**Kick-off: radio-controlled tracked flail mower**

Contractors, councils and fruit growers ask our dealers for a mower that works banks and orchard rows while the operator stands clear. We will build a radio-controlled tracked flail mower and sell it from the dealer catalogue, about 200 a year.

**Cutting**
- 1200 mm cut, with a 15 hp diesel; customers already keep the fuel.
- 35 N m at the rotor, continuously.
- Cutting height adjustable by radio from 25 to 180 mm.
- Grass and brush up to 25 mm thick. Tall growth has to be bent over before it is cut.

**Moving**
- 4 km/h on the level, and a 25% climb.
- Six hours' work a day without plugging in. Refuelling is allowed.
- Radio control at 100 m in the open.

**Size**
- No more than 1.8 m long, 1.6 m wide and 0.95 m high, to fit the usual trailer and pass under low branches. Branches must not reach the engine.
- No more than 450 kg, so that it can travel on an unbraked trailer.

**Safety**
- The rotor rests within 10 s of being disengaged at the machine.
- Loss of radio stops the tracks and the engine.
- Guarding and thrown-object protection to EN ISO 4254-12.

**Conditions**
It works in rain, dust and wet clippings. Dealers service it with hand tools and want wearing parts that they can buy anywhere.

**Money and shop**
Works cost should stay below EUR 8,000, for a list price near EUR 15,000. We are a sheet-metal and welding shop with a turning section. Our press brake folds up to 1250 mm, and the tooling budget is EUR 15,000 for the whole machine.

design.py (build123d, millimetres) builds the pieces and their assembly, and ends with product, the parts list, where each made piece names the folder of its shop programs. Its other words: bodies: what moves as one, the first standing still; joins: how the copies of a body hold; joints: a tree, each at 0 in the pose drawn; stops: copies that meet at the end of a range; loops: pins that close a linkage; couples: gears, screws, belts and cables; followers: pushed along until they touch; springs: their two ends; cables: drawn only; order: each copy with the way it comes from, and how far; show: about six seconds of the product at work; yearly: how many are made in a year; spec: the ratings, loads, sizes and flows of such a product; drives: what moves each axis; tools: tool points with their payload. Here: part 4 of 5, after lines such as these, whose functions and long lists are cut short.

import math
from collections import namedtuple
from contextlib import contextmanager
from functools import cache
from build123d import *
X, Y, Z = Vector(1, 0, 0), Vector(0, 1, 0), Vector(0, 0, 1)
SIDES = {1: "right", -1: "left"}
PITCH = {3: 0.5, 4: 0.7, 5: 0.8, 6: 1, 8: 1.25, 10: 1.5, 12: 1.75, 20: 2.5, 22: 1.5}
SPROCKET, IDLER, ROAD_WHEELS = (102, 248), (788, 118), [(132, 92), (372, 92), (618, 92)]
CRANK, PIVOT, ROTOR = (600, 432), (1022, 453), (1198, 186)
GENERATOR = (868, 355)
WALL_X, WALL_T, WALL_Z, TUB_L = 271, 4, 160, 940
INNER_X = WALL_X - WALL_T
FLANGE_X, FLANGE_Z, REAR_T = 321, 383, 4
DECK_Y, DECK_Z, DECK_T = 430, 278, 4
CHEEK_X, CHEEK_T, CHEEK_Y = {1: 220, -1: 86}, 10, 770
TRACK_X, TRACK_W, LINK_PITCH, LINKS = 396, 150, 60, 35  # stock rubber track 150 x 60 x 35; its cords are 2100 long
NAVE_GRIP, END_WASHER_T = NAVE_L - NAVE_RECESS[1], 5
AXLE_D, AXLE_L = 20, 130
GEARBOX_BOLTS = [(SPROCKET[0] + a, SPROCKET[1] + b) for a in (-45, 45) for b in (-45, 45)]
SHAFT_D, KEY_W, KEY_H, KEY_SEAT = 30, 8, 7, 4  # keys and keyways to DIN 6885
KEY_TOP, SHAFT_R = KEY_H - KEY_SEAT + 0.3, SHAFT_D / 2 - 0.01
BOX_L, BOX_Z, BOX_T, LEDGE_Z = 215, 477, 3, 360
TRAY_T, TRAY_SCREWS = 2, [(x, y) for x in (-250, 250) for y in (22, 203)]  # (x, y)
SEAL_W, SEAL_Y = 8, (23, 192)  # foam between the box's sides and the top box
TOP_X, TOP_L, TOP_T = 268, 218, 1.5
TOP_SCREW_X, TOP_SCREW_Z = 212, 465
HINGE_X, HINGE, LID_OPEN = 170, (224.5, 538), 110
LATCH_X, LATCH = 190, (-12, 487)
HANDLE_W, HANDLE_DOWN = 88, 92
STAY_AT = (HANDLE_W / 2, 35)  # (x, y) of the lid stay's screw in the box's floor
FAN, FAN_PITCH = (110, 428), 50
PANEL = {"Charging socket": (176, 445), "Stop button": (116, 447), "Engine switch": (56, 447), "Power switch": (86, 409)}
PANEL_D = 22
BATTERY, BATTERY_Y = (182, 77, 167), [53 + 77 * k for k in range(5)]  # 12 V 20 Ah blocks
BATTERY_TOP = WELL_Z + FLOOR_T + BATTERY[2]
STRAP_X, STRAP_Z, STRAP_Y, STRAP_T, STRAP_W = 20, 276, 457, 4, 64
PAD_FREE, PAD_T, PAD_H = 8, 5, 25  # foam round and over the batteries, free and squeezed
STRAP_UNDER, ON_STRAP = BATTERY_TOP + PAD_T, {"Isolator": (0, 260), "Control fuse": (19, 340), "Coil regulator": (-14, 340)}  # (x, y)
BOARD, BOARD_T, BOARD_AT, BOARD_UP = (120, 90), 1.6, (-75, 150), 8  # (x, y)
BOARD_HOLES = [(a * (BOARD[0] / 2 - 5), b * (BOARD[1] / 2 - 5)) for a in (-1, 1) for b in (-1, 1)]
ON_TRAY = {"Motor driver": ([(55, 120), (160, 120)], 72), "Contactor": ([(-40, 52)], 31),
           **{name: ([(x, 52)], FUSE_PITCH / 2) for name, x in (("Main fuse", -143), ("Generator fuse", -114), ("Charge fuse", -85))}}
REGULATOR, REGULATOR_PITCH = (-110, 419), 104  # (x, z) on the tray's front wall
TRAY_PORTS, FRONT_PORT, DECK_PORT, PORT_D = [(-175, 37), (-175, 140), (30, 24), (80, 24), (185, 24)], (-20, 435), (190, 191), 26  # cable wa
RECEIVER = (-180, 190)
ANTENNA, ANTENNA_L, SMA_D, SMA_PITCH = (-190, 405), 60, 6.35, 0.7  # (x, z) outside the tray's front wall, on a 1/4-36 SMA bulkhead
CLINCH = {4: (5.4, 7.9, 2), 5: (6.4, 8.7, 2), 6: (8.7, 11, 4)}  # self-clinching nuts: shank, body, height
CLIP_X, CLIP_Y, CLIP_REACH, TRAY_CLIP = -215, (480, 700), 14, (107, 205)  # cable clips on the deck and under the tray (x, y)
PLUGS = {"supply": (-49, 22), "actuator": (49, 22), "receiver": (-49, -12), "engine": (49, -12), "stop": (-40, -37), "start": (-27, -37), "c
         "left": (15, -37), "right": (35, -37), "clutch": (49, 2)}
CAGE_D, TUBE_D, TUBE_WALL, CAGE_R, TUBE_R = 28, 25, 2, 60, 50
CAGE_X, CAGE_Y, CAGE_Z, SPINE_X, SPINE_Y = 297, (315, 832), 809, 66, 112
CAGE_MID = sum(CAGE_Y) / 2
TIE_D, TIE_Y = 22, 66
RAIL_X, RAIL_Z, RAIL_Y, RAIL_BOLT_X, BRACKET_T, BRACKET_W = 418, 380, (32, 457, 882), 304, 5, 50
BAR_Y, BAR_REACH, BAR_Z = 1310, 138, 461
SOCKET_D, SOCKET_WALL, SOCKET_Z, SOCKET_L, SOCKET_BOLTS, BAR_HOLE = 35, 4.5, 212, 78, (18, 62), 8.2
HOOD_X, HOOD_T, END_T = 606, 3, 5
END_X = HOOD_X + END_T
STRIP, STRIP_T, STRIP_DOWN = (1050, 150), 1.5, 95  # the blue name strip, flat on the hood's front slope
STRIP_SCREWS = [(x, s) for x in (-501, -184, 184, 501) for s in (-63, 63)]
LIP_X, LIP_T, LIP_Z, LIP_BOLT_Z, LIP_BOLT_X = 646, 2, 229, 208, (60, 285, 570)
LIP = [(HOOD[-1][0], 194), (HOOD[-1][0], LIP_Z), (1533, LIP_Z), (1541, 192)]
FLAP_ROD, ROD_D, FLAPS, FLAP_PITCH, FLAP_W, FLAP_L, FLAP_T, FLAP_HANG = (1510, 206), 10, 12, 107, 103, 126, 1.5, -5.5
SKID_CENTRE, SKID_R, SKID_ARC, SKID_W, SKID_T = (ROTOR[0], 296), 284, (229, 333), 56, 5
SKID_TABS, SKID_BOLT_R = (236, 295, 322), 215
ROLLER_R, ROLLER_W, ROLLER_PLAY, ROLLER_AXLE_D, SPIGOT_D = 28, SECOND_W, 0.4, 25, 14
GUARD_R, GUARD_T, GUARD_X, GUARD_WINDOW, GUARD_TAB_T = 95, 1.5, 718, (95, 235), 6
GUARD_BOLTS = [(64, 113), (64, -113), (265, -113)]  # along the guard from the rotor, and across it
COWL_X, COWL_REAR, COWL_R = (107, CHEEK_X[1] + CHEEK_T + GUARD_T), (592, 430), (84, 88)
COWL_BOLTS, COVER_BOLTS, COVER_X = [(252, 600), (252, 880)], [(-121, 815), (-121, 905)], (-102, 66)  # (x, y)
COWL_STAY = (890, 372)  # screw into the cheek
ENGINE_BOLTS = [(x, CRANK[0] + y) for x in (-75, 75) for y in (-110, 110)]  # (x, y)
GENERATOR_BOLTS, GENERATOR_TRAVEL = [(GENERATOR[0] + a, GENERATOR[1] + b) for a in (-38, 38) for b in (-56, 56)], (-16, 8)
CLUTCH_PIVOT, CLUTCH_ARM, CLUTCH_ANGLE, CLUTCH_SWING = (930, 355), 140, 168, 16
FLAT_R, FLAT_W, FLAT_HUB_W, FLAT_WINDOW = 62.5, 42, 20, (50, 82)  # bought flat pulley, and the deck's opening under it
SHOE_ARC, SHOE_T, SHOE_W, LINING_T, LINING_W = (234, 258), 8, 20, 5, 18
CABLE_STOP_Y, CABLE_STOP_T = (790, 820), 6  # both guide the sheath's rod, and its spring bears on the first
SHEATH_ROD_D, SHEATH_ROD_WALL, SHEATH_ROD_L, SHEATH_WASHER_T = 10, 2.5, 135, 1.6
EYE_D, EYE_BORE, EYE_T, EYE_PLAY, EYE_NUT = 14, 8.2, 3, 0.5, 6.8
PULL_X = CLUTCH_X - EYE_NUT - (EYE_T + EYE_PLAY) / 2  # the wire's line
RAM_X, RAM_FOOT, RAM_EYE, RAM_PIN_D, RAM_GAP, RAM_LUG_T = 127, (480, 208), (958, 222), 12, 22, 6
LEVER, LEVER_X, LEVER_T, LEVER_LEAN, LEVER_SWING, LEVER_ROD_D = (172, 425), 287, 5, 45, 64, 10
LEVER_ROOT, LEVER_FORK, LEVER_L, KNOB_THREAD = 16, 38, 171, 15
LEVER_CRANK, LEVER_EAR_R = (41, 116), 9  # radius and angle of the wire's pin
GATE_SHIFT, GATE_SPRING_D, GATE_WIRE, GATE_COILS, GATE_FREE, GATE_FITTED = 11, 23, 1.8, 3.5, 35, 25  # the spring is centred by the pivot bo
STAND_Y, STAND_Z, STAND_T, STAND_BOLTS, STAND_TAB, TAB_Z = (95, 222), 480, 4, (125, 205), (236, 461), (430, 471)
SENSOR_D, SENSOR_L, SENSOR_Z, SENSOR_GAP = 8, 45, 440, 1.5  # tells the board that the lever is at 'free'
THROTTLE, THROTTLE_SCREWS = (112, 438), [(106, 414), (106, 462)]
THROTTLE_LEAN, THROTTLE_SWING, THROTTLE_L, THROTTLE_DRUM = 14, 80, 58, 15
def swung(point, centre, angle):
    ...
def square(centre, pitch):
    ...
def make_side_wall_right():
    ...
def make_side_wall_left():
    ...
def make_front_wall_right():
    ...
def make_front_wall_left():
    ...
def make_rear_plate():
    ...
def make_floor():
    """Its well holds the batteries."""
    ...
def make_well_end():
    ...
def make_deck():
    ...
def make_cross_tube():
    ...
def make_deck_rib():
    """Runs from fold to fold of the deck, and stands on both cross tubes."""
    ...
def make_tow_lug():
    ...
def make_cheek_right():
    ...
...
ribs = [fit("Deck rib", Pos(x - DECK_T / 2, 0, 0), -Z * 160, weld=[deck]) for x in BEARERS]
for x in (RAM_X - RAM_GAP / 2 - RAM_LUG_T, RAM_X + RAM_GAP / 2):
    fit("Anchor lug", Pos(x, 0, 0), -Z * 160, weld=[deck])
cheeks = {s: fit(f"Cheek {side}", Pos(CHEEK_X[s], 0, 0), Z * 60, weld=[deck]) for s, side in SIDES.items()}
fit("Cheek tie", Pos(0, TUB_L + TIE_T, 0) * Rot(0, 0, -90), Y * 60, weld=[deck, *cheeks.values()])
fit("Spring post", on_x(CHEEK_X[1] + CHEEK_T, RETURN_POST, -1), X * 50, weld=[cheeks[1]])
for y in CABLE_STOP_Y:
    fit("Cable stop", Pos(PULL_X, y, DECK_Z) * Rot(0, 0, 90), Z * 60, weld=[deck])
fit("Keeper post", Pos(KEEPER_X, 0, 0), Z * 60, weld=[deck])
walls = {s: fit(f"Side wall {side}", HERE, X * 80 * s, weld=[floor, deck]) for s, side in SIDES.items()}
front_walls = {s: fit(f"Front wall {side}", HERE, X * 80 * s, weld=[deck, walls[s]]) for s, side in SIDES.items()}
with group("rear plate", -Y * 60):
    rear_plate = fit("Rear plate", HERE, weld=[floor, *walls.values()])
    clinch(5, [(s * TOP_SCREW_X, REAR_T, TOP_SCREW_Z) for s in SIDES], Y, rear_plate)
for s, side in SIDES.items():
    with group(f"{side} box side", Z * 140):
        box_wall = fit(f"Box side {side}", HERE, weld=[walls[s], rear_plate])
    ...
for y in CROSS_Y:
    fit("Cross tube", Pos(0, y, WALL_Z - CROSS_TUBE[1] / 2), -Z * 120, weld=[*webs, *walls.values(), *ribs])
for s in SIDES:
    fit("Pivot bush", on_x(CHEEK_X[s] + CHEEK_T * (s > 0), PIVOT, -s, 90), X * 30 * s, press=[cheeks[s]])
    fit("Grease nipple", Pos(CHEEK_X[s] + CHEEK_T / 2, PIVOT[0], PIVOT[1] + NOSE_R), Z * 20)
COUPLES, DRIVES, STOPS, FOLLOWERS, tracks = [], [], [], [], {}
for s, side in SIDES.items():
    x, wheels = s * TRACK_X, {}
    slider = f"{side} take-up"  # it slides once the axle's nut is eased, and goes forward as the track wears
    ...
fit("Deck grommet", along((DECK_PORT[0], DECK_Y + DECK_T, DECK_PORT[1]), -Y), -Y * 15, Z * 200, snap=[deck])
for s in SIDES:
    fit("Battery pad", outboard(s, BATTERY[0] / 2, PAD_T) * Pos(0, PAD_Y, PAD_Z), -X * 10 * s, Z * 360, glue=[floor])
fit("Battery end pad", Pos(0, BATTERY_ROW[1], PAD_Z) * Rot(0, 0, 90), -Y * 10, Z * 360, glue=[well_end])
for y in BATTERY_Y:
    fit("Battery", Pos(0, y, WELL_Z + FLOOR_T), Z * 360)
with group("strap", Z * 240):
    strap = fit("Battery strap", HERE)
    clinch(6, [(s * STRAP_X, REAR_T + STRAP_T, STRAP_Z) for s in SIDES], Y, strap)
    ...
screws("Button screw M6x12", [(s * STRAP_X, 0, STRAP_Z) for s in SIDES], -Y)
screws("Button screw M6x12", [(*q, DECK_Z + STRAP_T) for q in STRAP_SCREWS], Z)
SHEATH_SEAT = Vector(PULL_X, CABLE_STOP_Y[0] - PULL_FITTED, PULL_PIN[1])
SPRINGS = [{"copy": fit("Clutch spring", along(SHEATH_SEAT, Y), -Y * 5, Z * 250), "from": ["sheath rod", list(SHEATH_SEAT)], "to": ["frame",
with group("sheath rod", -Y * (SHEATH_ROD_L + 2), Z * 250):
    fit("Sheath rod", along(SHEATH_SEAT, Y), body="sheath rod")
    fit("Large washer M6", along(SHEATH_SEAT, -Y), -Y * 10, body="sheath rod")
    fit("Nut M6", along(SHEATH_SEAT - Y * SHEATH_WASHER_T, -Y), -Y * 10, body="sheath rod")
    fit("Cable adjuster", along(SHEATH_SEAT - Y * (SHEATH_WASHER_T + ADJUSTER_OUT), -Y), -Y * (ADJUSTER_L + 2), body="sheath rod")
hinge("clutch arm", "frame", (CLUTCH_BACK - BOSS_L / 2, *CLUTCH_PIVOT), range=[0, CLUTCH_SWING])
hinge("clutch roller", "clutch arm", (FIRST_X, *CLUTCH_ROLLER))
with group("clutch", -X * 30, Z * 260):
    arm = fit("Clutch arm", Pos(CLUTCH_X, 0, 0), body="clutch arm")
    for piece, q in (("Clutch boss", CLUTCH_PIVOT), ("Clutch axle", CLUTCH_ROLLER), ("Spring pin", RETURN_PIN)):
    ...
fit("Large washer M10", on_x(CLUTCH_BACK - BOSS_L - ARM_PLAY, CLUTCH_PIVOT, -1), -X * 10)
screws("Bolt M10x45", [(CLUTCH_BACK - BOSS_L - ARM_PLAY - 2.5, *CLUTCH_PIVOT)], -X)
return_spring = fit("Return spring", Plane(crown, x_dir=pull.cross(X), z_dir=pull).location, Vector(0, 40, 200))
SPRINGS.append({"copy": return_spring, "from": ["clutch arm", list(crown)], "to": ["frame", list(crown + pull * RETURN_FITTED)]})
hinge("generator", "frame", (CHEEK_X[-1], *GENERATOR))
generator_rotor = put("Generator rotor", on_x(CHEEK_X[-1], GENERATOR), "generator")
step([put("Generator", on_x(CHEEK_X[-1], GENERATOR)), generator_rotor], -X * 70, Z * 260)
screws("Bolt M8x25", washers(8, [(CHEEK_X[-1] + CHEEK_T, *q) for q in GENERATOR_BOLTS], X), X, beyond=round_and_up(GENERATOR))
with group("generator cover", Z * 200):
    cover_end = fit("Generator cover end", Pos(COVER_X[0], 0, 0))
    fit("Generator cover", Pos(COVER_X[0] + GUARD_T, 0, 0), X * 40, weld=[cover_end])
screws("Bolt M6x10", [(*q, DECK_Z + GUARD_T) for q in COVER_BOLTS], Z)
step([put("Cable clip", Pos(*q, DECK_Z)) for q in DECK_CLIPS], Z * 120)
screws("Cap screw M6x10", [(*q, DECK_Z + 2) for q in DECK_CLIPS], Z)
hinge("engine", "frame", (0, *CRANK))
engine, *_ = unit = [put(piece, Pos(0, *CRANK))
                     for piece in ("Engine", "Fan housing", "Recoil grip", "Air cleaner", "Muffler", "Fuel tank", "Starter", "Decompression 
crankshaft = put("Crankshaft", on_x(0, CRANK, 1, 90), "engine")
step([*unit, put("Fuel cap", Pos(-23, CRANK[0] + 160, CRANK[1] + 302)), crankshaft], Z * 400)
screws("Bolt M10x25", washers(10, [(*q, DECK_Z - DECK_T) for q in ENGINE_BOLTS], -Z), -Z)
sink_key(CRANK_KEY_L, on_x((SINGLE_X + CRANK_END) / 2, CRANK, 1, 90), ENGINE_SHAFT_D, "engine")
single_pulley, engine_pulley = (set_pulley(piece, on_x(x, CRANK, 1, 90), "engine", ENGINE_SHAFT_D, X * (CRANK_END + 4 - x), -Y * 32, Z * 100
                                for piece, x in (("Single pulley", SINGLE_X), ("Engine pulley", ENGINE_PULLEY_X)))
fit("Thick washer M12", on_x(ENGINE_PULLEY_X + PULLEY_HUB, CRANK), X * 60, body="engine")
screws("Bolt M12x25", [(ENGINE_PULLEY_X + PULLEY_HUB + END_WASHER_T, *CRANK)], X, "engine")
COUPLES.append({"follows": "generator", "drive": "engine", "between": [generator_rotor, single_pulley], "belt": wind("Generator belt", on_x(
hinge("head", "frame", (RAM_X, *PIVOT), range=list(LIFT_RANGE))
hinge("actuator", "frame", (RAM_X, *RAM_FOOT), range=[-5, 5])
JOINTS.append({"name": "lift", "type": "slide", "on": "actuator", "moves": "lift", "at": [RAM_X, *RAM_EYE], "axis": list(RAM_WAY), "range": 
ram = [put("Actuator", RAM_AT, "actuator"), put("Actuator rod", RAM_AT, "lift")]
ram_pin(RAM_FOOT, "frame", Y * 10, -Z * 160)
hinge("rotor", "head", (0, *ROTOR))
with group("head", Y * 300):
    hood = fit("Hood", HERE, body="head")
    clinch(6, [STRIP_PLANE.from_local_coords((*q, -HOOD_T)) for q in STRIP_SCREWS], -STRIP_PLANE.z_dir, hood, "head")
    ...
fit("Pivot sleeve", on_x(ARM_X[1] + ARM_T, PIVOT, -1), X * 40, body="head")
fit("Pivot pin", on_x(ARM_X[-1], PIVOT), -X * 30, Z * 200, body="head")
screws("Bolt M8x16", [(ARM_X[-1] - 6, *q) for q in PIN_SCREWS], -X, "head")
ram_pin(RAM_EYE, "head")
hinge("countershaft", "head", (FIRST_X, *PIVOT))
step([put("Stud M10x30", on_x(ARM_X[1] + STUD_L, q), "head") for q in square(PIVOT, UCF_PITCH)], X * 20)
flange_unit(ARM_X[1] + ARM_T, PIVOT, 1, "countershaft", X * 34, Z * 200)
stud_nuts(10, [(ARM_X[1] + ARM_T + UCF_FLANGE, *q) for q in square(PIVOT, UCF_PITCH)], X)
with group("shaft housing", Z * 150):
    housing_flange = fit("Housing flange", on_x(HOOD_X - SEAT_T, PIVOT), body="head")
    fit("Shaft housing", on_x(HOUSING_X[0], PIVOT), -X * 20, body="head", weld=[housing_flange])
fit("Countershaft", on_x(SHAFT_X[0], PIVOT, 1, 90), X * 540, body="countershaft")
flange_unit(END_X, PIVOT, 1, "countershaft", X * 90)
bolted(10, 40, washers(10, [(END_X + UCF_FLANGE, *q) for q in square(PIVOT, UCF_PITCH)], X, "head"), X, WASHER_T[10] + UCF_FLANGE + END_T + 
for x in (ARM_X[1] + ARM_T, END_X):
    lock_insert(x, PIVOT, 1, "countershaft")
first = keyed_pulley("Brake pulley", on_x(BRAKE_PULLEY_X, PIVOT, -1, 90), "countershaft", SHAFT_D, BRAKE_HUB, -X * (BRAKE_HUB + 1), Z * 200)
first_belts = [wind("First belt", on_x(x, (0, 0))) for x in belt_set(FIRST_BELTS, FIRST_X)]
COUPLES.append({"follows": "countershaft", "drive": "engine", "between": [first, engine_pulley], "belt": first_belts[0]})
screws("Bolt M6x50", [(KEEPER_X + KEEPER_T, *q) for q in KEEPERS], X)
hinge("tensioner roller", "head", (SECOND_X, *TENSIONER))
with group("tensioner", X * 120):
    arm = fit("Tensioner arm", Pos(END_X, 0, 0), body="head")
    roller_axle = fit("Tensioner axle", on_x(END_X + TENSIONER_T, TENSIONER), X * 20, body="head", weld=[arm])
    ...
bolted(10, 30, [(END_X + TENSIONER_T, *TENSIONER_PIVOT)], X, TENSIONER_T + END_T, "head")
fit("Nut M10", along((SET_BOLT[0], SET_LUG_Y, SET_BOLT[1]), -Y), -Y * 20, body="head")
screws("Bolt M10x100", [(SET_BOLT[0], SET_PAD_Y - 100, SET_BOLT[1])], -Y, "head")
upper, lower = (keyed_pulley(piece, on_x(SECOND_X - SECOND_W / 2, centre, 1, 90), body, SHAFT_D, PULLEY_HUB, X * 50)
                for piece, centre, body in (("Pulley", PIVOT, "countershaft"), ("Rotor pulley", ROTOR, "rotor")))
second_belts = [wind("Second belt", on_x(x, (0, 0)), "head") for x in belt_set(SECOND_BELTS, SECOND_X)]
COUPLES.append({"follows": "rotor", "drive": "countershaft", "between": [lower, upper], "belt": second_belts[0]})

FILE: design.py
# Guards, name strip, lip, skids and push bar
with group("belt guard", X * 130):
    face = fit("Belt guard face", Pos(GUARD_X - GUARD_T, 0, 0), body="head")
    guard_band = fit("Belt guard band", Pos(END_X + GUARD_TAB_T, 0, 0), -X * 40, body="head", weld=[face])
    fit("Belt guard cover", Pos(END_X + GUARD_TAB_T, 0, 0), -X * 40, body="head", weld=[guard_band, face])
    for b in GUARD_BOLTS:
        fit("Guard tab", Pos(END_X, *on_guard(*b)) * Rot(GUARD_ANGLE - math.copysign(90, b[1]), 0, 0), -X * 20, body="head", weld=[guard_band])
stud_nuts(8, [(END_X + GUARD_TAB_T, *on_guard(*b)) for b in GUARD_BOLTS], X)
for s, side in SIDES.items():
    with group(f"{side} skid", X * 100 * s):
        runner = fit(f"Skid {side}", Pos(s * END_X, 0, 0), body="head")
        for a, q in zip(SKID_TABS, SKID_BOLTS):
            fit("Skid tab", outboard(s, END_X, SKID_T) * Pos(0, *q) * Rot(a, 0, 0), -X * 20 * s, body="head", weld=[runner])
    stud_nuts(8, [(s * (END_X + SKID_T), *q) for q in SKID_BOLTS], X * s)
with group("lip", Y * 100):
    halves = [fit("Lip right", HERE, body="head")]
    halves.append(fit("Lip left", HERE, -X * 40, body="head", weld=halves))
    fit("Lip rib", Pos(-LIP_T / 2, 0, 0), -Z * 50, body="head", weld=halves)
    for s, half in zip(SIDES, halves):
        for x in (FLAPS / 4 * FLAP_PITCH - LIP_T / 2, LIP_X - LIP_T):
            fit("Lip rib", outboard(s, x, LIP_T), -Z * 50, body="head", weld=[half])
bolted(8, 20, [(s * x, LIP[0][0] - HOOD_T, LIP_BOLT_Z) for s in SIDES for x in LIP_BOLT_X], -Y, HOOD_T + LIP_T, "head")
bolted(8, 20, [(s * (END_X + 18), LIP[0][0] - SKID_T, LIP_BOLT_Z) for s in SIDES], -Y, SKID_T + LIP_T, "head")
flap_x = [(k - (FLAPS - 1) / 2) * FLAP_PITCH for k in range(FLAPS)]
step([put("Flap", Pos(x, *FLAP_ROD) * Rot(FLAP_HANG, 0, 0), hinge(f"flap {k}", "head", (x, *FLAP_ROD), slack=True)) for k, x in enumerate(flap_x, 1)], -Z * 40)
flap_rod = fit("Flap rod", Pos(0, *FLAP_ROD), X * 1320, body="head")
step([put("Spring cotter", Pos(s * ROD_PIN_X, *FLAP_ROD), "head", clamp=[flap_rod]) for s in SIDES], -Y * 20)
fit("Name strip", STRIP_PLANE.location, STRIP_PLANE.z_dir * 40, body="head")
screws("Button screw M6x10", [STRIP_PLANE.from_local_coords((*q, STRIP_T)) for q in STRIP_SCREWS], STRIP_PLANE.z_dir, "head")
fit("Push bar", Pos(0, BAR_Y, 0), Z * 220, body="head")

for s in SIDES:
    nuts("Nut M8", [(s * BAR_X, BAR_Y + SOCKET_D / 2 + NUT_H[8][0], SOCKET_Z + z) for z in SOCKET_BOLTS], Y, "head")
    screws("Bolt M8x45", [(s * BAR_X, BAR_Y + 45 - math.sqrt((TUBE_D / 2 - TUBE_WALL) ** 2 - 3.5 ** 2), SOCKET_Z + z) for z in SOCKET_BOLTS], Y, "head")

# Electrics
for name, q in PANEL.items():
    fit(name, on_x(-INNER_X, q, -1), -X * 60)
    fit("Panel nut", on_x(BOX_T - INNER_X, q), X * 40, Z * 100)
fit("Fan", on_x(INNER_X - BOX_T, FAN, -1), Z * 100)
fit("Fan guard", on_x(INNER_X, FAN), X * 80)
screws("Button screw M4x40", [(INNER_X + 1.8, *q) for q in square(FAN, FAN_PITCH)], X)
nuts("Lock nut M4", [(INNER_X - BOX_T - 25, *q) for q in square(FAN, FAN_PITCH)], -X, travel=12)
TRAY_TOP = LEDGE_Z + TRAY_T
with group("electrics", Z * 150):
    tray = fit("Tray", HERE)
    board_holes = [(BOARD_AT[0] + a, BOARD_AT[1] + b) for a, b in BOARD_HOLES]
    step([put("Standoff", Pos(*q, LEDGE_Z), press=[tray]) for q in board_holes], -Z * 20)
    clinch(4, [(*q, LEDGE_Z) for name in ON_TRAY for q in tray_screws(name)], -Z, tray)
    for d, x, half, z in ((4, REGULATOR[0], REGULATOR_PITCH / 2, REGULATOR[1]), (5, 0, TOP_SCREW_X, TOP_SCREW_Z)):
        clinch(d, [(x + s * half, BOX_L - TRAY_T, z) for s in SIDES], -Y, tray)
    step([put("Cable clip", Plane((x, y, LEDGE_Z), x_dir=-X * math.copysign(1, x), z_dir=-Z).location) for x, y in TRAY_CLIPS], -Z * 20)
    screws("Button screw M6x12", [(*q, TRAY_TOP) for q in TRAY_CLIPS], Z)
    nuts("Lock nut M6", [(*q, LEDGE_Z - 2) for q in TRAY_CLIPS], -Z)
    for at, way in [(Pos(*q, LEDGE_Z), Z) for q in TRAY_PORTS] + [(along((FRONT_PORT[0], BOX_L - TRAY_T, FRONT_PORT[1]), Y), Y)]:
        fit("Grommet", at, way * 15, snap=[tray])
    for name, (middles, _) in ON_TRAY.items():
        for q in middles:
            fit(name, Pos(*q, TRAY_TOP), Z * 130)
        screws("Cap screw M4x8", [(*q, TRAY_TOP + 3) for q in tray_screws(name)], Z)
    fit("Control board", Pos(*BOARD_AT, LEDGE_Z + BOARD_UP), Z * 130)
    screws("Button screw M3x6", [(*q, LEDGE_Z + BOARD_UP + BOARD_T) for q in board_holes], Z)
    fit("Receiver", Pos(*RECEIVER, TRAY_TOP), Z * 130, glue=[tray])  # foam tape
    fit("Antenna", Plane((ANTENNA[0], BOX_L, ANTENNA[1]), x_dir=-X, z_dir=Y).location, Y * 20)
    fit("Antenna nut", along((ANTENNA[0], BOX_L - TRAY_T, ANTENNA[1]), -Y), -Y * 15)
    fit("Regulator", Pos(REGULATOR[0], BOX_L, REGULATOR[1]), Y * 40)
    screws("Cap screw M4x8", [(REGULATOR[0] + s * REGULATOR_PITCH / 2, BOX_L + 3, REGULATOR[1]) for s in SIDES], Y)
screws("Cap screw M6x10", [(*q, TRAY_TOP) for q in TRAY_SCREWS], Z)

# Top box
hinge("lid", "frame", (0, *HINGE), range=[-LID_OPEN, 0], after={"right latch": 70, "left latch": 70})
with group("top box", Z * 60):
    top_box = fit("Top box", HERE)
    clinch(4, [(*STAY_AT, BOX_Z + TOP_T)], -Z, top_box)
    screws("Button screw M4x6", [(*STAY_AT, BOX_Z + 2 * TOP_T)], Z)
    for at in (HERE, Pos(0, BOX_L, 0) * Rot(0, 0, 180)):
        fit("Top box foot", at, -Z * 20, weld=[top_box])  # spot welds, as on hinges and latches, which are masked when box and lid are coated
    for s in SIDES:
        fit("Box seal", outboard(s, INNER_X - SEAL_W, SEAL_W) * Pos(0, 0, BOX_Z), -Z * 20, glue=[top_box])
    with group("lid", Z * 60):
        lid = fit("Lid", HERE, body="lid")
        keepers = {s: fit("Latch keeper", Pos(s * LATCH_X, *LATCH), -Y * 20, body="lid", weld=[lid]) for s in SIDES}
        fit("Lid handle", LID_PLANE.location * Pos(0, -HANDLE_DOWN, 0), LID_PLANE.z_dir * 20, body="lid")
        screws("Button screw M4x8", [LID_PLANE.from_local_coords((s * HANDLE_W / 2, -HANDLE_DOWN, -TOP_T)) for s in SIDES], -LID_PLANE.z_dir, "lid")
    for s, side in SIDES.items():
        hinges = [put("Hinge", Pos(s * HINGE_X, *HINGE), weld=[top_box]), put("Hinge leaf", Pos(s * HINGE_X, *HINGE), "lid", weld=[lid])]
        step(hinges, Y * 30)
        latch = [put("Latch", Pos(s * LATCH_X, *LATCH), weld=[top_box]), put("Latch lever", Pos(s * LATCH_X, *LATCH), f"{side} latch")]
        hinge(f"{side} latch", "frame", (s * LATCH_X, *LATCH), range=[0, 70], holds_by=[latch[1], keepers[s]])
        step(latch, -Y * 30)
for y, way in ((-TOP_T, -Y), (BOX_L + TOP_T, Y)):
    screws("Cap screw M5x8", [(s * TOP_SCREW_X, y, TOP_SCREW_Z) for s in SIDES], way)

# Hand levers
with group("levers", Z * 160):
    stand = fit("Lever stand", HERE)
    step([put("Weld nut M8", Pos(RAIL_BOLT_X, y, FLANGE_Z + STAND_T), weld=[stand]) for y in STAND_BOLTS], -X * 60)
    adjuster((LEVER_WIRE_X, *STAND_TAB), Y, STAND_T)
    fit("Sensor nut", along((LEVER_MID, STAND_TAB[0], SENSOR_Z), Y), Y * 20)
    fit("Lever sensor", along((LEVER_MID, LEVER[0] + FREE_PIN[0] + LEVER_EAR_R + SENSOR_GAP, SENSOR_Z), Y), Y * 40)
    fit("Sensor nut", along((LEVER_MID, STAND_TAB[0] - STAND_T, SENSOR_Z), -Y), -Y * 30)
    up, pin = Y.rotate(Axis.X, 90 + LEVER_LEAN), (LEVER[0] + LEVER_PIN[0], LEVER[1] + LEVER_PIN[1])
    root = Plane(Vector(LEVER_MID, *LEVER) + up * LEVER_ROOT, x_dir=X, z_dir=up).location
    knob = root * along(LEVER_PATH[-1] - KNOB_WAY * KNOB_THREAD, KNOB_WAY)
    fit("Thin nut M10", on_x(FLANGE_X - STAND_T, LEVER, -1), -X * 60)
    with group("lever", X * (GATE_SHIFT - 0.5), Z * 120):
        lever_plate = fit("Lever plate", Pos(LEVER_X, *LEVER), body="clutch lever")
        lever_rod = fit("Lever rod", root, up * 40, body="clutch lever", weld=[lever_plate])
    fit("Lever knob", knob, Plane(knob).z_dir * 30, body="clutch lever")
    fit("Cable eye", on_x(LEVER_WIRE_X - EYE_T / 2, pin), -X * 30, body="clutch lever")
    screws("Bolt M8x20", [(LEVER_X - EYE_T - EYE_PLAY, *pin)], -X, "clutch lever")
    fit("Lock nut M8", on_x(LEVER_X + LEVER_T, pin), X * 12, -Y * 120, body="clutch lever")
    gate_spring = fit("Gate spring", on_x(LEVER_X + LEVER_T, LEVER), -Y * 120)
    screws("Bolt M10x50", [(FLANGE_X, *LEVER)], X)
    nuts("Lock nut M10", washers(10, [(LEVER_X, *LEVER)], -X, travel=20), -X)
    throttle = [put("Throttle", Pos(FLANGE_X, *THROTTLE)), put("Throttle lever", Pos(FLANGE_X, *THROTTLE), "throttle")]
    step(throttle, X * 40)
    screws("Cap screw M5x10", [(FLANGE_X - STAND_T, *q) for q in THROTTLE_SCREWS], -X, beyond=lambda p: [-X * 50])
screws("Bolt M8x16", [(RAIL_BOLT_X, y, FLANGE_Z - WALL_T) for y in STAND_BOLTS[::-1]], -Z, beyond=lambda p: [-Y * 250])
hinge("throttle", "frame", (FLANGE_X + 16, *THROTTLE), range=[0, THROTTLE_SWING], holds_by=throttle)
hinge("clutch lever", "frame", (LEVER_MID, *LEVER), type="turn-slide", range={"slide": [0, GATE_SHIFT], "turn": [-LEVER_SWING, 0]}, after={"clutch lever.slide": GATE_SHIFT}, holds_by=[lever_rod, stand])
STOPS += [{"joint": "clutch lever.turn", "at": a, "between": [lever_rod, stand]} for a in (-LEVER_SWING, 0)]
SPRINGS.append({"copy": gate_spring, "from": ["clutch lever", [LEVER_X + LEVER_T, *LEVER]], "to": ["frame", [LEVER_X + LEVER_T + GATE_FITTED, *LEVER]]})
SHEATH_TRAVEL = round(FREE_PIN[0] - LEVER_PIN[0] - (swung(PULL_PIN, CLUTCH_PIVOT, CLUTCH_SWING)[0] - PULL_PIN[0]), 1)
JOINTS.append({"name": "sheath rod", "type": "slide", "on": "frame", "moves": "sheath rod", "at": [PULL_X, CABLE_STOP_Y[0], PULL_PIN[1]], "axis": [0, 1, 0], "range": [-SHEATH_TRAVEL, 0]})
COUPLES += [{"follows": name, "drive": "clutch lever.turn", "ratio": -travel / LEVER_SWING, "cable": True} for name, travel in (("clutch arm", CLUTCH_SWING), ("sheath rod", -SHEATH_TRAVEL))]
STOPS.append({"joint": "clutch arm", "at": CLUTCH_SWING, "between": [lining, first]})

# Cage and rails
with group("cage", Z * 450):
    hoops = [fit("Cage hoop", Pos(0, CAGE_MID, 0))]
    ties = [fit("Cage tie", Pos(0, CAGE_MID + y, CAGE_Z) * Rot(90, 0, 0), -X * 60, weld=hoops) for y in (-TIE_Y, TIE_Y)]
    hoops.append(fit("Cage hoop", Pos(0, CAGE_MID, 0) * Rot(0, 0, 180), -X * 100, weld=ties))
    for s, hoop in zip(SIDES, hoops):
        step([put("Cage plug", Pos(s * CAGE_X, y, FLANGE_Z), weld=[hoop]) for y in CAGE_Y], -Z * 30)
for s in SIDES:
    screws("Bolt M10x20", [(s * CAGE_X, y, FLANGE_Z - WALL_T) for y in CAGE_Y], -Z)
for s, side in SIDES.items():
    def turn(y):
        return Pos(0, y, 0) * Rot(0, 0, 90 - 90 * s)

    foot_at = Pos(RAIL_X - RAIL_REACH, 0, RAIL_Z)
    with group(f"{side} rail", X * 150 * s):
        rail = fit("Side rail", turn(RAIL_Y[1]) * foot_at)
        stay = fit("Rail stay", turn(RAIL_Y[1]) * foot_at * Rot(90, 0, 0), -X * 120 * s, weld=[rail])
        for y, tube in zip(RAIL_Y, (rail, stay, rail)):
            fit("Rail bracket", turn(y), -X * 60 * s, weld=[tube])
    bolted(8, 20, [(s * RAIL_BOLT_X, y, FLANGE_Z + BRACKET_T) for y in RAIL_Y], Z, BRACKET_T + WALL_T, beyond=lambda p: [Z * 10, X * 150 * s])

# The cowl comes off with the cage in place
with group("cowl", Z * 108, X * 16, Z * 130, Y * 700):
    face = fit("Cowl face", Pos(COWL_X[1], 0, 0))
    fit("Cowl band", Pos(COWL_X[0], 0, 0), -X * 40, weld=[face])
screws("Bolt M6x10", [(*q, DECK_Z + GUARD_T) for q in COWL_BOLTS], Z)
screws("Bolt M8x12", [(COWL_X[1], *COWL_STAY)], X, beyond=lambda p: [Z * 200])

# ---- Materials and finishes
GREY, BLUE, ZINC, YELLOW = "#a3a7ad paint", "#0a78d0 paint", "zinc steel", "#c2ac62 paint"
S235, S355, DC01, C45, FREE = "mild steel S235", "structural steel S355", "steel DC01", "steel C45", "free-cutting steel 11SMnPb30"
MADE = [
    (S235, GREY, ["Floor", "Well end", "Tow lug", "Deck", "Anchor lug", "Cable stop", "Side wall right", "Side wall left", "Rear plate", "Box side right", "Box side left", "Beam gusset",
                  "Front wall right", "Front wall left", "Cheek tie", "Keeper post", "Lug gusset", "Fork tail", "Shaft housing", "Housing flange",
                  "Hood", "Hood gusset", "Ram lug", "End plate right", "End plate left", "Bar socket", "Set lug", "Bearing plate", "Wrap ring", "Cross tube", "Deck rib"]),
    (S355, GREY, ["Cheek right", "Cheek left", "Track beam right", "Track beam left", "Beam web", "Tension lug", "Fork bridge", "Fork cheek", "Fork lug", "Lift arm right", "Lift arm left", "Tensioner arm", "Tensioner axle",
                  "Backbone", "Arm box", "Clutch arm", "Clutch boss", "Clutch axle", "Spring pin", "Spring post", "Brake shoe", "Lever stand", "Battery strap"]),
    (DC01, GREY, ["Tray", "Top box", "Top box foot", "Lid"]),
    (S235, BLUE, ["Cage hoop", "Cage tie", "Cage plug", "Side rail", "Rail stay", "Rail bracket", "Push bar", "Skid right", "Skid left", "Skid tab", "Lip right", "Lip left", "Lip rib",
                  "Guard tab"]),
    (DC01, BLUE, ["Name strip", "Belt guard band", "Belt guard face", "Belt guard cover", "Cowl band", "Cowl face", "Generator cover", "Generator cover end"]),
    (S355, BLUE, ["Sprocket", "Sprocket hub"]),
    (S355, "#33363a paint", ["Rotor tube", "Rotor stub right", "Rotor stub left", "Knife lug", "Balance ring"]),
    ("alloy steel 42CrMo4", "#26282b paint", ["Knife"]),
    ("cast iron", "#45525a paint", ["Road wheel", "Idler wheel"]),
    ("cast iron", "blackened steel", ["Brake pulley"]),
    (S235, ZINC, ["Flap rod"]),
    (S355, ZINC, ["Lever plate", "Lever rod", "Sheath rod"]),
    (DC01, ZINC, ["Flap"]),
    (FREE, ZINC, ["Wheel spacer", "Bearing spacer", "Wheel sleeve", "Belt roller"]),
    (C45, ZINC, ["Ram pin", "Pivot pin", "Pivot sleeve", "Countershaft"]),
    (C45, "blackened steel", ["Knife bush"]),
    ("phosphor bronze", "bronze", ["Pivot bush", "Clutch bush"]),
    ("spring steel", ZINC, ["Clutch spring", "Return spring", "Gate spring"]),
    ("FR4", "green plastic", ["Control board"]),
]


def tapped(d, starts, way, depth, male=False, pitch=None):
    return [{"male": male, "d": d, "pitch": pitch or PITCH[d], "from": list(p), "to": list(Vector(p) + way * depth)} for p in starts]


def bought(name, finish, material, grams, threads=()):
    return {"bought": name, "finish": finish, "material": material, "grams": grams, **({"threads": threads} if threads else {})}


def bought_pulley(name, grams):
    (r, _, _, bore, section, grooves), (screw_d, screw_z) = STOCK_PULLEYS[name], SET_SCREWS[name]
    floor = r - section.depth
    return bought(f"V pulley ISO 4183 {section.name} {2 * (r - section.datum):g} x {len(grooves)}, bore {bore} with keyway", "blackened steel", "cast iron", grams,
                  tapped(screw_d, [(floor, 0, screw_z)], -X, floor - bore / 2 - KEY_TOP))


ENGINE = "diesel engine 532 cm3, 9 kW at 3600 rpm (sold as 15 hp), with 12 V starter and its relay, charging coil and fuel solenoid"
GEARMOTOR = "brushless motor 48 V 850 W at 3000 rpm, 3750 rpm idle, geared 27:1 at a right angle, with Hall sensors and spring-applied brake"
ACTUATOR = "linear actuator 12 V 84 W, 6000 N at 5 mm/s, 175 stroke, self-locking, with limit switches and position potentiometer"
DYNAMO, UCF = "permanent-magnet generator 56 V 2000 W with pulley", "flange bearing unit UCF206, sealed"
FLAT, SENSOR = f"flat idler pulley {2 * FLAT_R:g} x {FLAT_W} with sealed bearing, 12 bore", "inductive proximity sensor M8, PNP, normally open, 12 V 200 mA, IP67"
PANEL_THREAD = tapped(PANEL_D, [(0, 0, 0)], -Z, 14, True)
BOUGHT = {
    "Engine": bought(ENGINE, "aluminium", "aluminium", 40000, tapped(10, [(x, y - CRANK[0], ENGINE_FOOT) for x, y in ENGINE_BOLTS], Z, 22)),
    "Crankshaft": bought(ENGINE, "steel", "steel", 2500, tapped(12, [(0, 0, CRANK_END)], -Z, 28)),
    "Fan housing": bought(ENGINE, "#c4183c paint", "steel", 3000),
    "Recoil grip": bought(ENGINE, "black plastic", "PP", 50),
    "Air cleaner": bought(ENGINE, "#2a2825 paint", "steel", 1500),
    "Muffler": bought(ENGINE, "#1c1d20 paint", "steel", 2600),
    "Fuel tank": bought(ENGINE, "#b81f4e paint", "steel", 1700),
    "Fuel cap": bought(ENGINE, "black plastic", "PA6", 50),
    "Starter": bought(ENGINE, ZINC, "steel", 3100),
    "Decompression knob": bought(ENGINE, "red plastic", "PP", 3),
    "Dipstick": bought(ENGINE, "#e8751a plastic", "PA6", 10),
    "Terminal boot": bought(ENGINE, "red plastic", "rubber", 4),
    "Track motor": bought(GEARMOTOR, "#3b3f44 paint", "aluminium", 10300, tapped(10, [(y - SPROCKET[0], z - SPROCKET[1], 0) for y, z in GEARBOX_BOLTS], -Z, 22)),
    "Track motor shaft": bought(GEARMOTOR, "steel", "steel", 1700, tapped(12, [(0, 0, SPROCKET_Z + NAVE_GRIP - 1)], -Z, 28)),
    "Track": bought(f"rubber track belt {TRACK_W} x {LINK_PITCH} x {LINKS}, with steel links", "black rubber", "rubber", 10500),
    "Generator": bought(DYNAMO, "aluminium", "aluminium", 4500, tapped(8, [(y - GENERATOR[0], z - GENERATOR[1], 0) for y, z in GENERATOR_BOLTS], -Z, 16)),
    "Generator rotor": bought(DYNAMO, "steel", "steel", 2500),
    "Actuator": bought(ACTUATOR, "aluminium", "aluminium", 3200),
    "Actuator rod": bought(ACTUATOR, "stainless steel", "stainless steel", 700),
    "First belt": bought("wrapped aramid clutching V belt SPZ 1312, matched", "black rubber", "rubber", 97),
    "Second belt": bought("wrapped aramid V belt SPZ 1100, matched", "black rubber", "rubber", 81),
    "Generator belt": bought("wrapped aramid V belt SPZ 887", "black rubber", "rubber", 66),
    **{name: bought_pulley(name, grams) for name, grams in (("Single pulley", 1200), ("Engine pulley", 2900), ("Pulley", 2500), ("Rotor pulley", 5000))},
    "Flat pulley": bought(FLAT, ZINC, "steel", 480),
    "Flat pulley hub": bought(FLAT, "steel", "steel", 90),
    "Brake lining": bought(f"woven brake lining {LINING_W} x {LINING_T}, cut from the roll", "#6b5a3a plastic", "bakelite", 5),
    "Grease nipple": bought("grease nipple DIN 71412 A M6", ZINC, "steel", 3, tapped(6, [(0, 0, -5)], Z, 5, True)),
    "Stud M10x30": bought("stud DIN 938 M10x30 8.8", YELLOW, "steel", 22, tapped(10, [(0, 0, -STUD_L)], Z, STUD_L, True)),
    "Flange unit": bought(UCF, "#4f7f86 paint", "cast iron", 800),
    "Bearing cap": bought("snap-in end cap for a UCF206", "black plastic", "PP", 10),
    "Flange insert": bought(UCF, "steel", "steel", 300, tapped(6, [(INSERT_R, 0, INSERT_SCREW_Z)], -X, INSERT_R - SHAFT_D / 2)),
    **{f"{part} ring {kind}": bought(f"sealed ball bearing {kind} 2RS", "steel", "steel", grams)
       for part, kind, grams in (("Outer", 6204, 73), ("Inner", 6204, 33), ("Outer", 6005, 55), ("Inner", 6005, 25))},
    "Battery": bought("sealed lead-acid battery 12 V 20 Ah", "black plastic", "ABS", 5700),
    **{name: bought(f"self-adhesive EPDM foam strip {PAD_H} x {PAD_FREE}, {kind}", "black rubber", "foam", grams) for name, kind, grams in (("Battery pad", "long", 12), ("Battery end pad", "short", 6))},
    "Motor driver": bought("brushless motor driver 48 V 50 A peak, with brake output", "aluminium", "aluminium", 600),
    "Contactor": bought("DC contactor 48 V 100 A, 12 V coil", "black plastic", "PA6", 300),
    **{f"{name} fuse": bought(f"fuse 58 V {amperes} A in its covered holder", "black plastic", "PA6", 70) for name, amperes in (("Main", 100), ("Generator", 50), ("Charge", 15), ("Control", 15))},
    "Regulator": bought("rectifier and charge regulator 56 V 40 A, with a current limit that follows the generator's speed, an input that lifts it, and a speed output", "aluminium", "aluminium", 450),
    "Coil regulator": bought("rectifier and charge regulator 14 V 8 A", "aluminium", "aluminium", 110),
    "Isolator": bought("battery isolator switch 60 V 125 A, sealed", "red plastic", "PA6", 150),
    "Lever sensor": bought(SENSOR, "chrome", "brass", 15, tapped(SENSOR_D, [(0, 0, 0)], Z, SENSOR_L, True, 1)),
    "Sensor nut": {"bought": f"ISO4035 M{SENSOR_D}x1", "finish": ZINC},
    "Box seal": bought(f"self-adhesive EPDM foam strip {SEAL_W} x 3", "black rubber", "foam", 1),
    "Receiver": bought("radio receiver 2.4 GHz 5 V, serial output, with fail-safe and a socket for an outside antenna", "black plastic", "ABS", 15),
    "Antenna": bought("stub antenna 2.4 GHz, right-angled, on an SMA bulkhead connector with its coaxial lead", "black plastic", "TPE", 12, tapped(SMA_D, [(0, 0, 0)], -Z, 10, True, SMA_PITCH)),
    "Antenna nut": bought("SMA nut 1/4-36", "chrome", "brass", 0.4, tapped(SMA_D, [(0, 0, 0)], Z, 2, pitch=SMA_PITCH)),
    "Fan": bought("fan 60 x 25, 12 V 2 W", "black plastic", "PBT", 60),
    "Fan guard": bought("wire fan guard 60", "chrome", "steel", 10),
    "Stop button": bought("emergency stop switch 22 mm, two break contacts, 12 V 10 A", "red plastic", "PA6", 60, PANEL_THREAD),
    "Charging socket": bought("charging socket 22 mm, 58 V 10 A, with cap", "black plastic", "PA6", 30, PANEL_THREAD),
    "Engine switch": bought("engine start switch 22 mm, 12 V 15 A, with boot", "black plastic", "PA6", 50, PANEL_THREAD),
    "Power switch": bought("rotary power switch 22 mm, 12 V 20 A", "black plastic", "PA6", 60, PANEL_THREAD),
    "Panel nut": bought("panel nut M22x1.5", "black plastic", "PA6", 3, tapped(PANEL_D, [(0, 0, 0)], Z, 5)),
    "Grommet": bought(f"rubber membrane grommet {PORT_D} x {TRAY_T}", "black rubber", "rubber", 2),
    "Deck grommet": bought(f"rubber membrane grommet {PORT_D} x {DECK_T}", "black rubber", "rubber", 3),
    "Cable clip": bought("P-clip for a 9 mm cable", "black plastic", "PA6", 1),
    **{f"Clinch nut M{d}": {"bought": f"CLINCH M{d}"} for d in CLINCH},
    "Standoff": {"bought": f"STANDOFF M3x{BOARD_UP}"},
    "Hinge": bought("weld-on stop hinge 50", GREY, "steel", 25),
    "Hinge leaf": bought("weld-on stop hinge 50", GREY, "steel", 15),
    "Latch": bought("toggle latch", "stainless steel", "stainless steel", 8),
    "Latch lever": bought("toggle latch", "stainless steel", "stainless steel", 10),
    "Latch keeper": bought("keeper for a toggle latch", "stainless steel", "stainless steel", 3),
    "Lid handle": bought(f"bow handle {HANDLE_W}", "chrome", "steel", 45, tapped(4, [(s * HANDLE_W / 2, 0, 0) for s in SIDES], Z, 10)),
    "Lever knob": bought("taper knob M10", "black plastic", "bakelite", 25, tapped(10, [(0, 0, 0)], Z, KNOB_THREAD + 3)),
    "Throttle": bought("throttle control with friction lever", BLUE, "aluminium", 150, tapped(5, [(0, y - THROTTLE[0], z - THROTTLE[1]) for y, z in THROTTLE_SCREWS], X, 7.5)),
    "Throttle lever": bought("throttle control with friction lever", "black plastic", "PA6", 25),
    "Cable adjuster": bought(f"Bowden cable adjuster M6x{ADJUSTER_L}", ZINC, "steel", 9, tapped(6, [(0, 0, -ADJUSTER_L)], Z, ADJUSTER_L, True)),
    "Cable eye": bought("end eye of a Bowden wire, 8 bore", ZINC, "steel", 3),
    **{f"Weld stud M{d}x{n}": bought(f"weld stud ISO 13918 RD M{d}x{n}", GREY, "steel", round(0.005 * d * d * n), tapped(d, [(0, 0, -n)], Z, n - 4, True)) for d, n in ((8, 20), (10, 35))},
    "Large washer M6": bought("washer ISO 7093 M6", ZINC, "steel", 3),
    "Large washer M10": bought("washer ISO 7093 M10", ZINC, "steel", 12),
    "Thick washer M12": bought("thick washer DIN 6340 M12", ZINC, "steel", 33),
    "E clip": {"bought": "DIN6799 10"},
    "Circlip": bought(f"circlip DIN 471 {ROLLER_AXLE_D}", "blackened steel", "spring steel", 2) | {"flexible": True},
    "Spring cotter": bought("spring cotter clip DIN 11024 2.5", ZINC, "spring steel", 4) | {"flexible": True},
    "Square key": bought(f"parallel key DIN 6885 B 8x7x{SQUARE_KEY_L}", "steel", "steel", 16),
    f"Axle bolt M{AXLE_D}x{AXLE_L}": bought(f"hexagon bolt ISO 4014 M{AXLE_D}x{AXLE_L} 8.8", YELLOW, "steel", 385, tapped(AXLE_D, [(0, 0, -AXLE_L)], Z, 44, True)),
    **{f"Key 8x7x{n}": bought(f"parallel key DIN 6885 A 8x7x{n}", "steel", "steel", round(0.42 * n)) for n in (KEY_L, LONG_KEY_L, CRANK_KEY_L)},
}
STANDARDS = {"Bolt": ("ISO4017", YELLOW), "Nut": ("ISO4032", YELLOW), "Lock nut": ("ISO10511", ZINC), "Cap screw": ("ISO4762", "blackened steel"), "Button screw": ("ISO7380", ZINC),
             "Set screw": ("ISO4026", "blackened steel"), "Thin nut": ("ISO4035", ZINC), "Weld nut": ("ISO4032", GREY), "Washer": ("ISO7089", ZINC)}

for piece in PLACES:
    kind, _, size = piece.rpartition(" ")
    if kind in STANDARDS:
        BOUGHT[piece] = {"bought": f"{STANDARDS[kind][0]} {size}", "finish": STANDARDS[kind][1]}
BOUGHT["Button screw M6x10"]["finish"] = "blackened steel"
PIECES = {name: {"folder": name.lower().replace(" ", "_"), "material": material, "finish": finish} for material, finish, names in MADE for name in names} | BOUGHT
PIECES["Sheath rod"]["threads"] = tapped(6, [(0, 0, 0)], Z, SHEATH_TAP)
PIECES["Lever rod"]["threads"] = tapped(10, LEVER_PATH[-1:], -KNOB_WAY, KNOB_THREAD + 3, True)


# ---- Cables
BLACK, RED = "black rubber", "red plastic"


def cable(d, finish, *points, r=0, ends=("frame", "frame")):
    """Runs straight between the points, and round each corner at 3.5 diameters, or at r."""
    p = [Vector(q) for q in points]
    ways = [(b - a).normalized() for a, b in zip(p, p[1:])]
    through = [(p[0], ways[0])]
    room = [(b - a).length * (0.9 if a is p[0] or b is p[-1] else 0.48) for a, b in zip(p, p[1:])]
    for k, (b, u, v) in enumerate(zip(p[1:], ways, ways[1:])):
        cut = min((r or 3.5 * d) * math.tan(math.radians(u.get_angle(v) / 2)), *room[k:k + 2])
        through += [(b - u * cut, u), (b + v * cut, v)]
    through.append((p[-1], ways[-1]))
    bodies = [ends[0], *["frame"] * (len(through) - 2), ends[1]]
    return {"d": d, "finish": finish, "through": [[body, list(q), list(way)] for body, (q, way) in zip(bodies, through)]}


def pole(k, s):
    return Vector(s * POLE_X, BATTERY_Y[k], BATTERY_TOP + 6)


def plug(name, z):
    """From a plug on the board up to the height z."""
    x, y = BOARD_AT[0] + PLUGS[name][0], BOARD_AT[1] + PLUGS[name][1]
    return (x, y, LEDGE_Z + BOARD_UP + BOARD_T + 7), (x, y, z)


def port(k, z0, z1, aside=0):
    return [(TRAY_PORTS[k][0] + aside, TRAY_PORTS[k][1], z) for z in (z0, z1)]


def front_port(x, z, y0=BOX_L - 25, y1=BOX_L + 50):
    return [(FRONT_PORT[0] + x, y, FRONT_PORT[1] + z) for y in (y0, y1)]


def to_panel(name, y=0, z=0, lead=25):
    return [(40 - INNER_X + x, PANEL[name][0] + y, PANEL[name][1] + z) for x in (lead, 0)]


def terminal(k, x, z=0):
    """On top of driver k."""
    middle = ON_TRAY["Motor driver"][0][k]
    return Vector(middle[0] + x, middle[1] - 48, TRAY_TOP + 50 + z)


def motor_plug(s):
    return [(s * (INNER_X - x), SPROCKET[0] + 215, SPROCKET[1]) for x in (160, 125)]


def fuse(name, s, z=0):
    """The rear stud (s = -1) or the front one."""
    return Vector(*ON_TRAY[name + " fuse"][0][0], TRAY_TOP + 33) + Vector(0, 15 * s, z)


def to_motor(s):
    x, z = s * TRAY_CLIP[0], LEDGE_Z - 6
    return [(x, 175, z), (x, SPROCKET[0] + 215, z), *motor_plug(s)]


def on_strap(name, x, y, z):
    return Vector(*ON_STRAP[name], STRAP_UNDER + STRAP_T) + Vector(x, y, z)


CONTROL_STUDS = [on_strap("Control fuse", 0, y, 33) for y in (-15, 15)]
CONTACTS = [Vector(*ON_TRAY["Contactor"][0][0], TRAY_TOP + 62) + X * x for x in (-12, 12)]
STARTER_STUD = Vector(0, *CRANK) + SOLENOID_STUD + Vector(7, -8, -27)
SEAT = ADJUSTER_OUT + ADJUSTER_HEAD - 9
SHEATH = [(LEVER_WIRE_X, STAND_TAB[0] + SEAT, STAND_TAB[1]), (LEVER_WIRE_X, 285, STAND_TAB[1]), (235, 335, 425), (205, 450, 335), (PULL_X, 600, PULL_PIN[1]), SHEATH_SEAT - Y * (SHEATH_WASHER_T + SEAT)]
CLUTCH_WIRE = cable(2, "steel", (LEVER_WIRE_X, LEVER[0] + LEVER_PIN[0] + EYE_D / 2, LEVER[1] + LEVER_PIN[1]), (LEVER_WIRE_X, STAND_TAB[0] - 22, STAND_TAB[1]), *SHEATH[1:-1], SHEATH_SEAT + Y * SHEATH_ROD_L,
                    r=60, ends=("clutch lever", "sheath rod"))
CLUTCH_WIRE["through"].append(["clutch arm", [PULL_X, PULL_PIN[0] - EYE_D / 2, PULL_PIN[1]], list(Y)])

# 48 V, 36 A and 100 A at peak: four batteries in series, with the isolator in one of their links, 100 A fuse, contactor, two drivers; 16 mm2. Every lug on a pole or stud has a rubber boot, which isn't drawn
#   Each driver feeds its motor through one cable: three phases of 4 mm2, three Hall sensors and the brake, which closes without current.
# 56 V, 36 A: generator, rectifier and regulator, 50 A fuse, to the battery side of the contactor; the charging socket (10 A) joins there through a 15 A fuse.
#   The rotor comes first: the regulator reads the engine's speed off the generator's phases, and tapers its current from full at 3640 rpm to none at 3600, where the governor is at full load.
#   The batteries then carry the tracks. A branch of the lever sensor's lead lifts that limit at 'free'; if the branch breaks, the limit stays on.
#   A second core in that branch brings the engine's speed to the board, which opens the fuel solenoid only at 'free' until the engine runs.
# 12 V, 10 A: the fifth battery, charged by the engine's coil through its rectifier and regulator (8 A) and the 15 A fuse, feeds the starter (16 mm2) and, through that fuse and the power switch, the board. Both minus rails are bonded, and earthed on the engine.
#   The board has a tilt sensor and reads the actuator's potentiometer: until the head is lowered, it holds the tracks to a crawl downhill.
#   Board: two relays reverse the actuator (7 A) and a MOSFET switches the fan. The contactor's coil, the fuel solenoid and the starter relay are switched on their plus side,
#   behind a 2.6 A fuse, so that a chafed wire drops them. The engine switch is an input. The starter relay is fed by the lever's sensor, so the engine cranks only at 'free'.
#   The stop button lies in the supply of the contactor, the fuel solenoid, the starter relay and the actuator's relays. Loss of the radio signal drops the same outputs.
# 5 V, 0.1 A: the board's regulator feeds its processor and the receiver; speed, direction and enable go to each driver.
CABLES = [
    *(cable(8, BLACK, pole(k, s), (pole(k, s) + pole(k + 1, s)) / 2 + Z * 10, pole(k + 1, s)) for k, s in enumerate((1, -1))),
    *(cable(8, BLACK, pole(k, 1), on_strap("Isolator", 62, 24 * s, 22), on_strap("Isolator", 32, 12 * s, 22)) for k, s in ((2, -1), (3, 1))),
    cable(8, RED, pole(0, -1), (-105, 40, 325), *port(0, 325, 400, 0), fuse("Main", -1)),
    cable(8, RED, fuse("Main", 1), (-100, 85, 430), CONTACTS[0]),
    cable(6, RED, fuse("Generator", 1), (-90, 58, 426), CONTACTS[0]),
    cable(4, RED, fuse("Charge", 1), (-72, 68, 424), CONTACTS[0]),
    cable(8, RED, CONTACTS[1], terminal(0, -70, 12), terminal(0, -35, 3)),
    cable(6, RED, terminal(0, -35, 3), terminal(0, 15, 22) + Y * 10, terminal(1, -35, 3)),
    cable(8, BLACK, pole(3, -1), (-115, 240, 335), (-60, 90, 335), *port(2, 335, TRAY_TOP + 45), terminal(0, -25, -5) - Y * 10),
    cable(6, BLACK, terminal(0, -20, 3), terminal(0, 30, 14) + Y * 18, terminal(1, -20, 3)),
    cable(9, BLACK, terminal(0, 25, -5) - Y * 10, *port(3, TRAY_TOP + 45, 330), (0, 90, 335), (-TRAY_CLIP[0], 125, 345), *to_motor(-1)),
    cable(9, BLACK, terminal(1, 25, -5) - Y * 10, *port(4, TRAY_TOP + 45, 335), (130, 90, 335), *to_motor(1)),
    cable(9, BLACK, (CHEEK_X[-1] - 162, GENERATOR[0] - 40, GENERATOR[1]), (-88, 824, 294), (-85, 755, 290), (CLIP_X, 755, DECK_Z + 6), (CLIP_X, 440, DECK_Z + 6), (-190, 380, 335), (-140, 228, 335), (-140, 228, REGULATOR[1] - 34)),
    cable(6, RED, (-80, 228, REGULATOR[1] - 34), (-80, 228, 330), *port(1, 330, 428, 5), (-114, 37, 445), fuse("Generator", -1)),
    cable(6, BLACK, (-60, 228, REGULATOR[1] - 34), (-60, 228, 335), pole(3, -1)),
    cable(4, RED, *to_panel("Charging socket", z=3)[::-1], (-150, 100, 455), (-85, 20, 445), fuse("Charge", -1)),
    cable(4, BLACK, *to_panel("Charging socket", z=-3)[::-1], (-60, 100, 442), terminal(0, -28, 25), terminal(0, -28)),
    cable(8, RED, pole(4, 1), (125, 345, 340), (100, 345, 430), (58, 395, 465), STARTER_STUD, r=45),
    cable(8, BLACK, pole(4, -1), (-72, 440, 320), (-72, CRANK[0] - 130, DECK_Z + 16)),
    cable(6, BLACK, pole(3, -1), (pole(3, -1) + pole(4, -1)) / 2 + Z * 10, pole(4, -1)),
    cable(4, RED, pole(4, 1), pole(4, 1) + Vector(-10, 0, 40), CONTROL_STUDS[1]),
    cable(5, BLACK, (-122, CRANK[0] - 154, CRANK[1] - 20), (-122, 395, 400), (-20, 400, 350), on_strap("Coil regulator", 0, 23, 12)),
    cable(4, RED, on_strap("Coil regulator", 6, -23, 12), on_strap("Coil regulator", 10, -45, 35), CONTROL_STUDS[0] + Vector(-10, -8, 16), CONTROL_STUDS[0]),
    cable(4, BLACK, on_strap("Coil regulator", -17, 10, 12), pole(4, -1) + Vector(12, -4, 16), pole(4, -1)),
    cable(4, RED, CONTROL_STUDS[0], (-60, 270, 345), (-150, 230, 342), *port(1, 342, 404, -1), *to_panel("Power switch", 4, -5, 20)),
    cable(4, RED, *to_panel("Power switch", -4, 5, 40)[::-1], *plug("supply", 425)[::-1]),
    cable(4, BLACK, *plug("supply", 432), (-20, 100, 432), terminal(0, -24, 20), terminal(0, -24)),
    cable(4, BLACK, *plug("stop", 447), *to_panel("Stop button")),
    cable(3, BLACK, *plug("start", 455), *to_panel("Engine switch")),
    cable(3, BLACK, *plug("contactor", 400), CONTACTS[0] + Vector(12, 38, -40), CONTACTS[0] + Vector(12, 22, -40)),
    cable(3, BLACK, *plug("fan", 462), (200, 165, 462), (250, 165, 440), (250, FAN[0] + 30, 440)),
    cable(3, BLACK, *plug("receiver", 395), (-140, RECEIVER[1], 385), (RECEIVER[0] + 23, RECEIVER[1], TRAY_TOP + 8)),
    *(cable(4, BLACK, *plug(side, z), terminal(k, 5, z - TRAY_TOP - 50), terminal(k, 5)) for k, (side, z) in enumerate((("left", 455), ("right", 468)))),
    cable(2, BLACK, (ANTENNA[0], RECEIVER[1] - 8, TRAY_TOP + 15), (ANTENNA[0], RECEIVER[1] - 8, ANTENNA[1]), (ANTENNA[0], BOX_L - 10, ANTENNA[1])),  # coaxial lead to the antenna
    cable(8, BLACK, *plug("engine", FRONT_PORT[1]), *front_port(4, 0, y1=270), (70, 330, 395), (100, 390, 530), (90, 470, 530), (88, 518, 503), r=40),
    cable(6, BLACK, *plug("actuator", FRONT_PORT[1]), *front_port(-5, 0, 203, 290)[1:], (132, 365, 350), (132, 360, DECK_PORT[1]), (DECK_PORT[0], 400, DECK_PORT[1]), (DECK_PORT[0], 455, DECK_PORT[1]),
          (DECK_PORT[0], RAM_FOOT[0] + 26, RAM_FOOT[1]), ends=("frame", "actuator")),
    cable(3, BLACK, *plug("clutch", FRONT_PORT[1] + 7), *front_port(-2, 7, y1=250), (240, 285, SENSOR_Z), (LEVER_MID, 280, SENSOR_Z), (LEVER_MID, STAND_TAB[0] + 16, SENSOR_Z)),
    cable(3, BLACK, *plug("clutch", FRONT_PORT[1] - 7), *front_port(-2, -7, y1=BOX_L + 16), (REGULATOR[0] + 44, BOX_L + 16, FRONT_PORT[1] - 7)),  # the sensor's branch to the regulator
    # The lid's wire stay, 348 long, with an eye under each of its screws
    cable(2, "steel", (STAY_AT[0] + 4, STAY_AT[1] + 2, BOX_Z + 4), (190, 90, BOX_Z + 4), (130, 157, BOX_Z + 4), LID_PLANE.from_local_coords((HANDLE_W / 2 + 2, 4 - HANDLE_DOWN, -TOP_T - 1)), r=25, ends=("frame", "lid")),
    # Bowden cables: throttle, and the clutch's sheath and wire
    cable(5, BLACK, Vector(FLANGE_X, *THROTTLE) + Vector(THROTTLE_WIRE_X, THROTTLE_FERRULE[1] - 1, THROTTLE_DRUM), (FLANGE_X + THROTTLE_WIRE_X, 258, 458), (240, 305, 450), (100, 500, 512), (97, CRANK[0] + 95, CRANK[1] + 116),
          (92, CRANK[0] + 130, CRANK[1] + 72), r=60),
    cable(6, BLACK, *SHEATH, r=60, ends=("frame", "sheath rod")),
    CLUTCH_WIRE,
]

if __name__ == "__main__":
    assembly = Compound(children=[
        *[at * make_floor() for at in PLACES["Floor"]],  # Floor
        *[at * make_well_end() for at in PLACES["Well end"]],  # Well end
        *[at * make_tow_lug() for at in PLACES["Tow lug"]],  # Tow lug
        *[at * make_deck() for at in PLACES["Deck"]],  # Deck
        *[at * clinch_nut(6) for at in PLACES["Clinch nut M6"]],  # Clinch nut M6
        *[at * make_deck_rib() for at in PLACES["Deck rib"]],  # Deck rib
        *[at * make_anchor_lug() for at in PLACES["Anchor lug"]],  # Anchor lug
        *[at * make_cheek_right() for at in PLACES["Cheek right"]],  # Cheek right
        *[at * make_cheek_left() for at in PLACES["Cheek left"]],  # Cheek left
        *[at * make_cheek_tie() for at in PLACES["Cheek tie"]],  # Cheek tie
        *[at * make_spring_post() for at in PLACES["Spring post"]],  # Spring post
        *[at * make_keeper_post() for at in PLACES["Keeper post"]],  # Keeper post
        *[at * make_cable_stop() for at in PLACES["Cable stop"]],  # Cable stop
        *[at * make_side_wall_right() for at in PLACES["Side wall right"]],  # Side wall right
        *[at * make_side_wall_left() for at in PLACES["Side wall left"]],  # Side wall left
        *[at * make_front_wall_right() for at in PLACES["Front wall right"]],  # Front wall right
        *[at * make_front_wall_left() for at in PLACES["Front wall left"]],  # Front wall left
        *[at * make_rear_plate() for at in PLACES["Rear plate"]],  # Rear plate
        *[at * clinch_nut(5) for at in PLACES["Clinch nut M5"]],  # Clinch nut M5
        *[at * make_box_side_right() for at in PLACES["Box side right"]],  # Box side right
        *[at * make_track_beam_right() for at in PLACES["Track beam right"]],  # Track beam right
        *[at * make_beam_web() for at in PLACES["Beam web"]],  # Beam web
        *[at * make_tension_lug() for at in PLACES["Tension lug"]],  # Tension lug
        *[at * make_beam_gusset() for at in PLACES["Beam gusset"]],  # Beam gusset
        *[at * weld_stud(8, 20) for at in PLACES["Weld stud M8x20"]],  # Weld stud M8x20
        *[at * make_box_side_left() for at in PLACES["Box side left"]],  # Box side left
        *[at * make_track_beam_left() for at in PLACES["Track beam left"]],  # Track beam left
        *[at * make_cross_tube() for at in PLACES["Cross tube"]],  # Cross tube
        *[at * make_pivot_bush() for at in PLACES["Pivot bush"]],  # Pivot bush
        *[at * make_grease_nipple() for at in PLACES["Grease nipple"]],  # Grease nipple
        *[at * make_road_wheel() for at in PLACES["Road wheel"]],  # Road wheel
        *[at * washer(29.2, 47, 14) for at in PLACES["Outer ring 6204"]],  # Outer ring 6204
        *[at * washer(20, 28.6, 14) for at in PLACES["Inner ring 6204"]],  # Inner ring 6204
        *[at * make_bearing_spacer() for at in PLACES["Bearing spacer"]],  # Bearing spacer
        *[at * make_wheel_spacer() for at in PLACES["Wheel spacer"]],  # Wheel spacer
        *[at * make_wheel_sleeve() for at in PLACES["Wheel sleeve"]],  # Wheel sleeve
        *[at * hex_bolt(20, 130) for at in PLACES["Axle bolt M20x130"]],  # Axle bolt M20x130
        *[at * nut(20, True) for at in PLACES["Lock nut M20"]],  # Lock nut M20
        *[at * make_fork_tail() for at in PLACES["Fork tail"]],  # Fork tail
        *[at * make_fork_bridge() for at in PLACES["Fork bridge"]],  # Fork bridge
        *[at * make_fork_cheek() for at in PLACES["Fork cheek"]],  # Fork cheek
        *[at * make_fork_lug() for at in PLACES["Fork lug"]],  # Fork lug
        *[at * make_lug_gusset() for at in PLACES["Lug gusset"]],  # Lug gusset

        *[at * nut(8, True) for at in PLACES["Lock nut M8"]],  # Lock nut M8
        *[at * make_idler_wheel() for at in PLACES["Idler wheel"]],  # Idler wheel
        *[at * nut(12) for at in PLACES["Nut M12"]],  # Nut M12
        *[at * hex_bolt(12, 150) for at in PLACES["Bolt M12x150"]],  # Bolt M12x150
        *[at * make_sprocket() for at in PLACES["Sprocket"]],  # Sprocket
        *[at * make_sprocket_hub() for at in PLACES["Sprocket hub"]],  # Sprocket hub
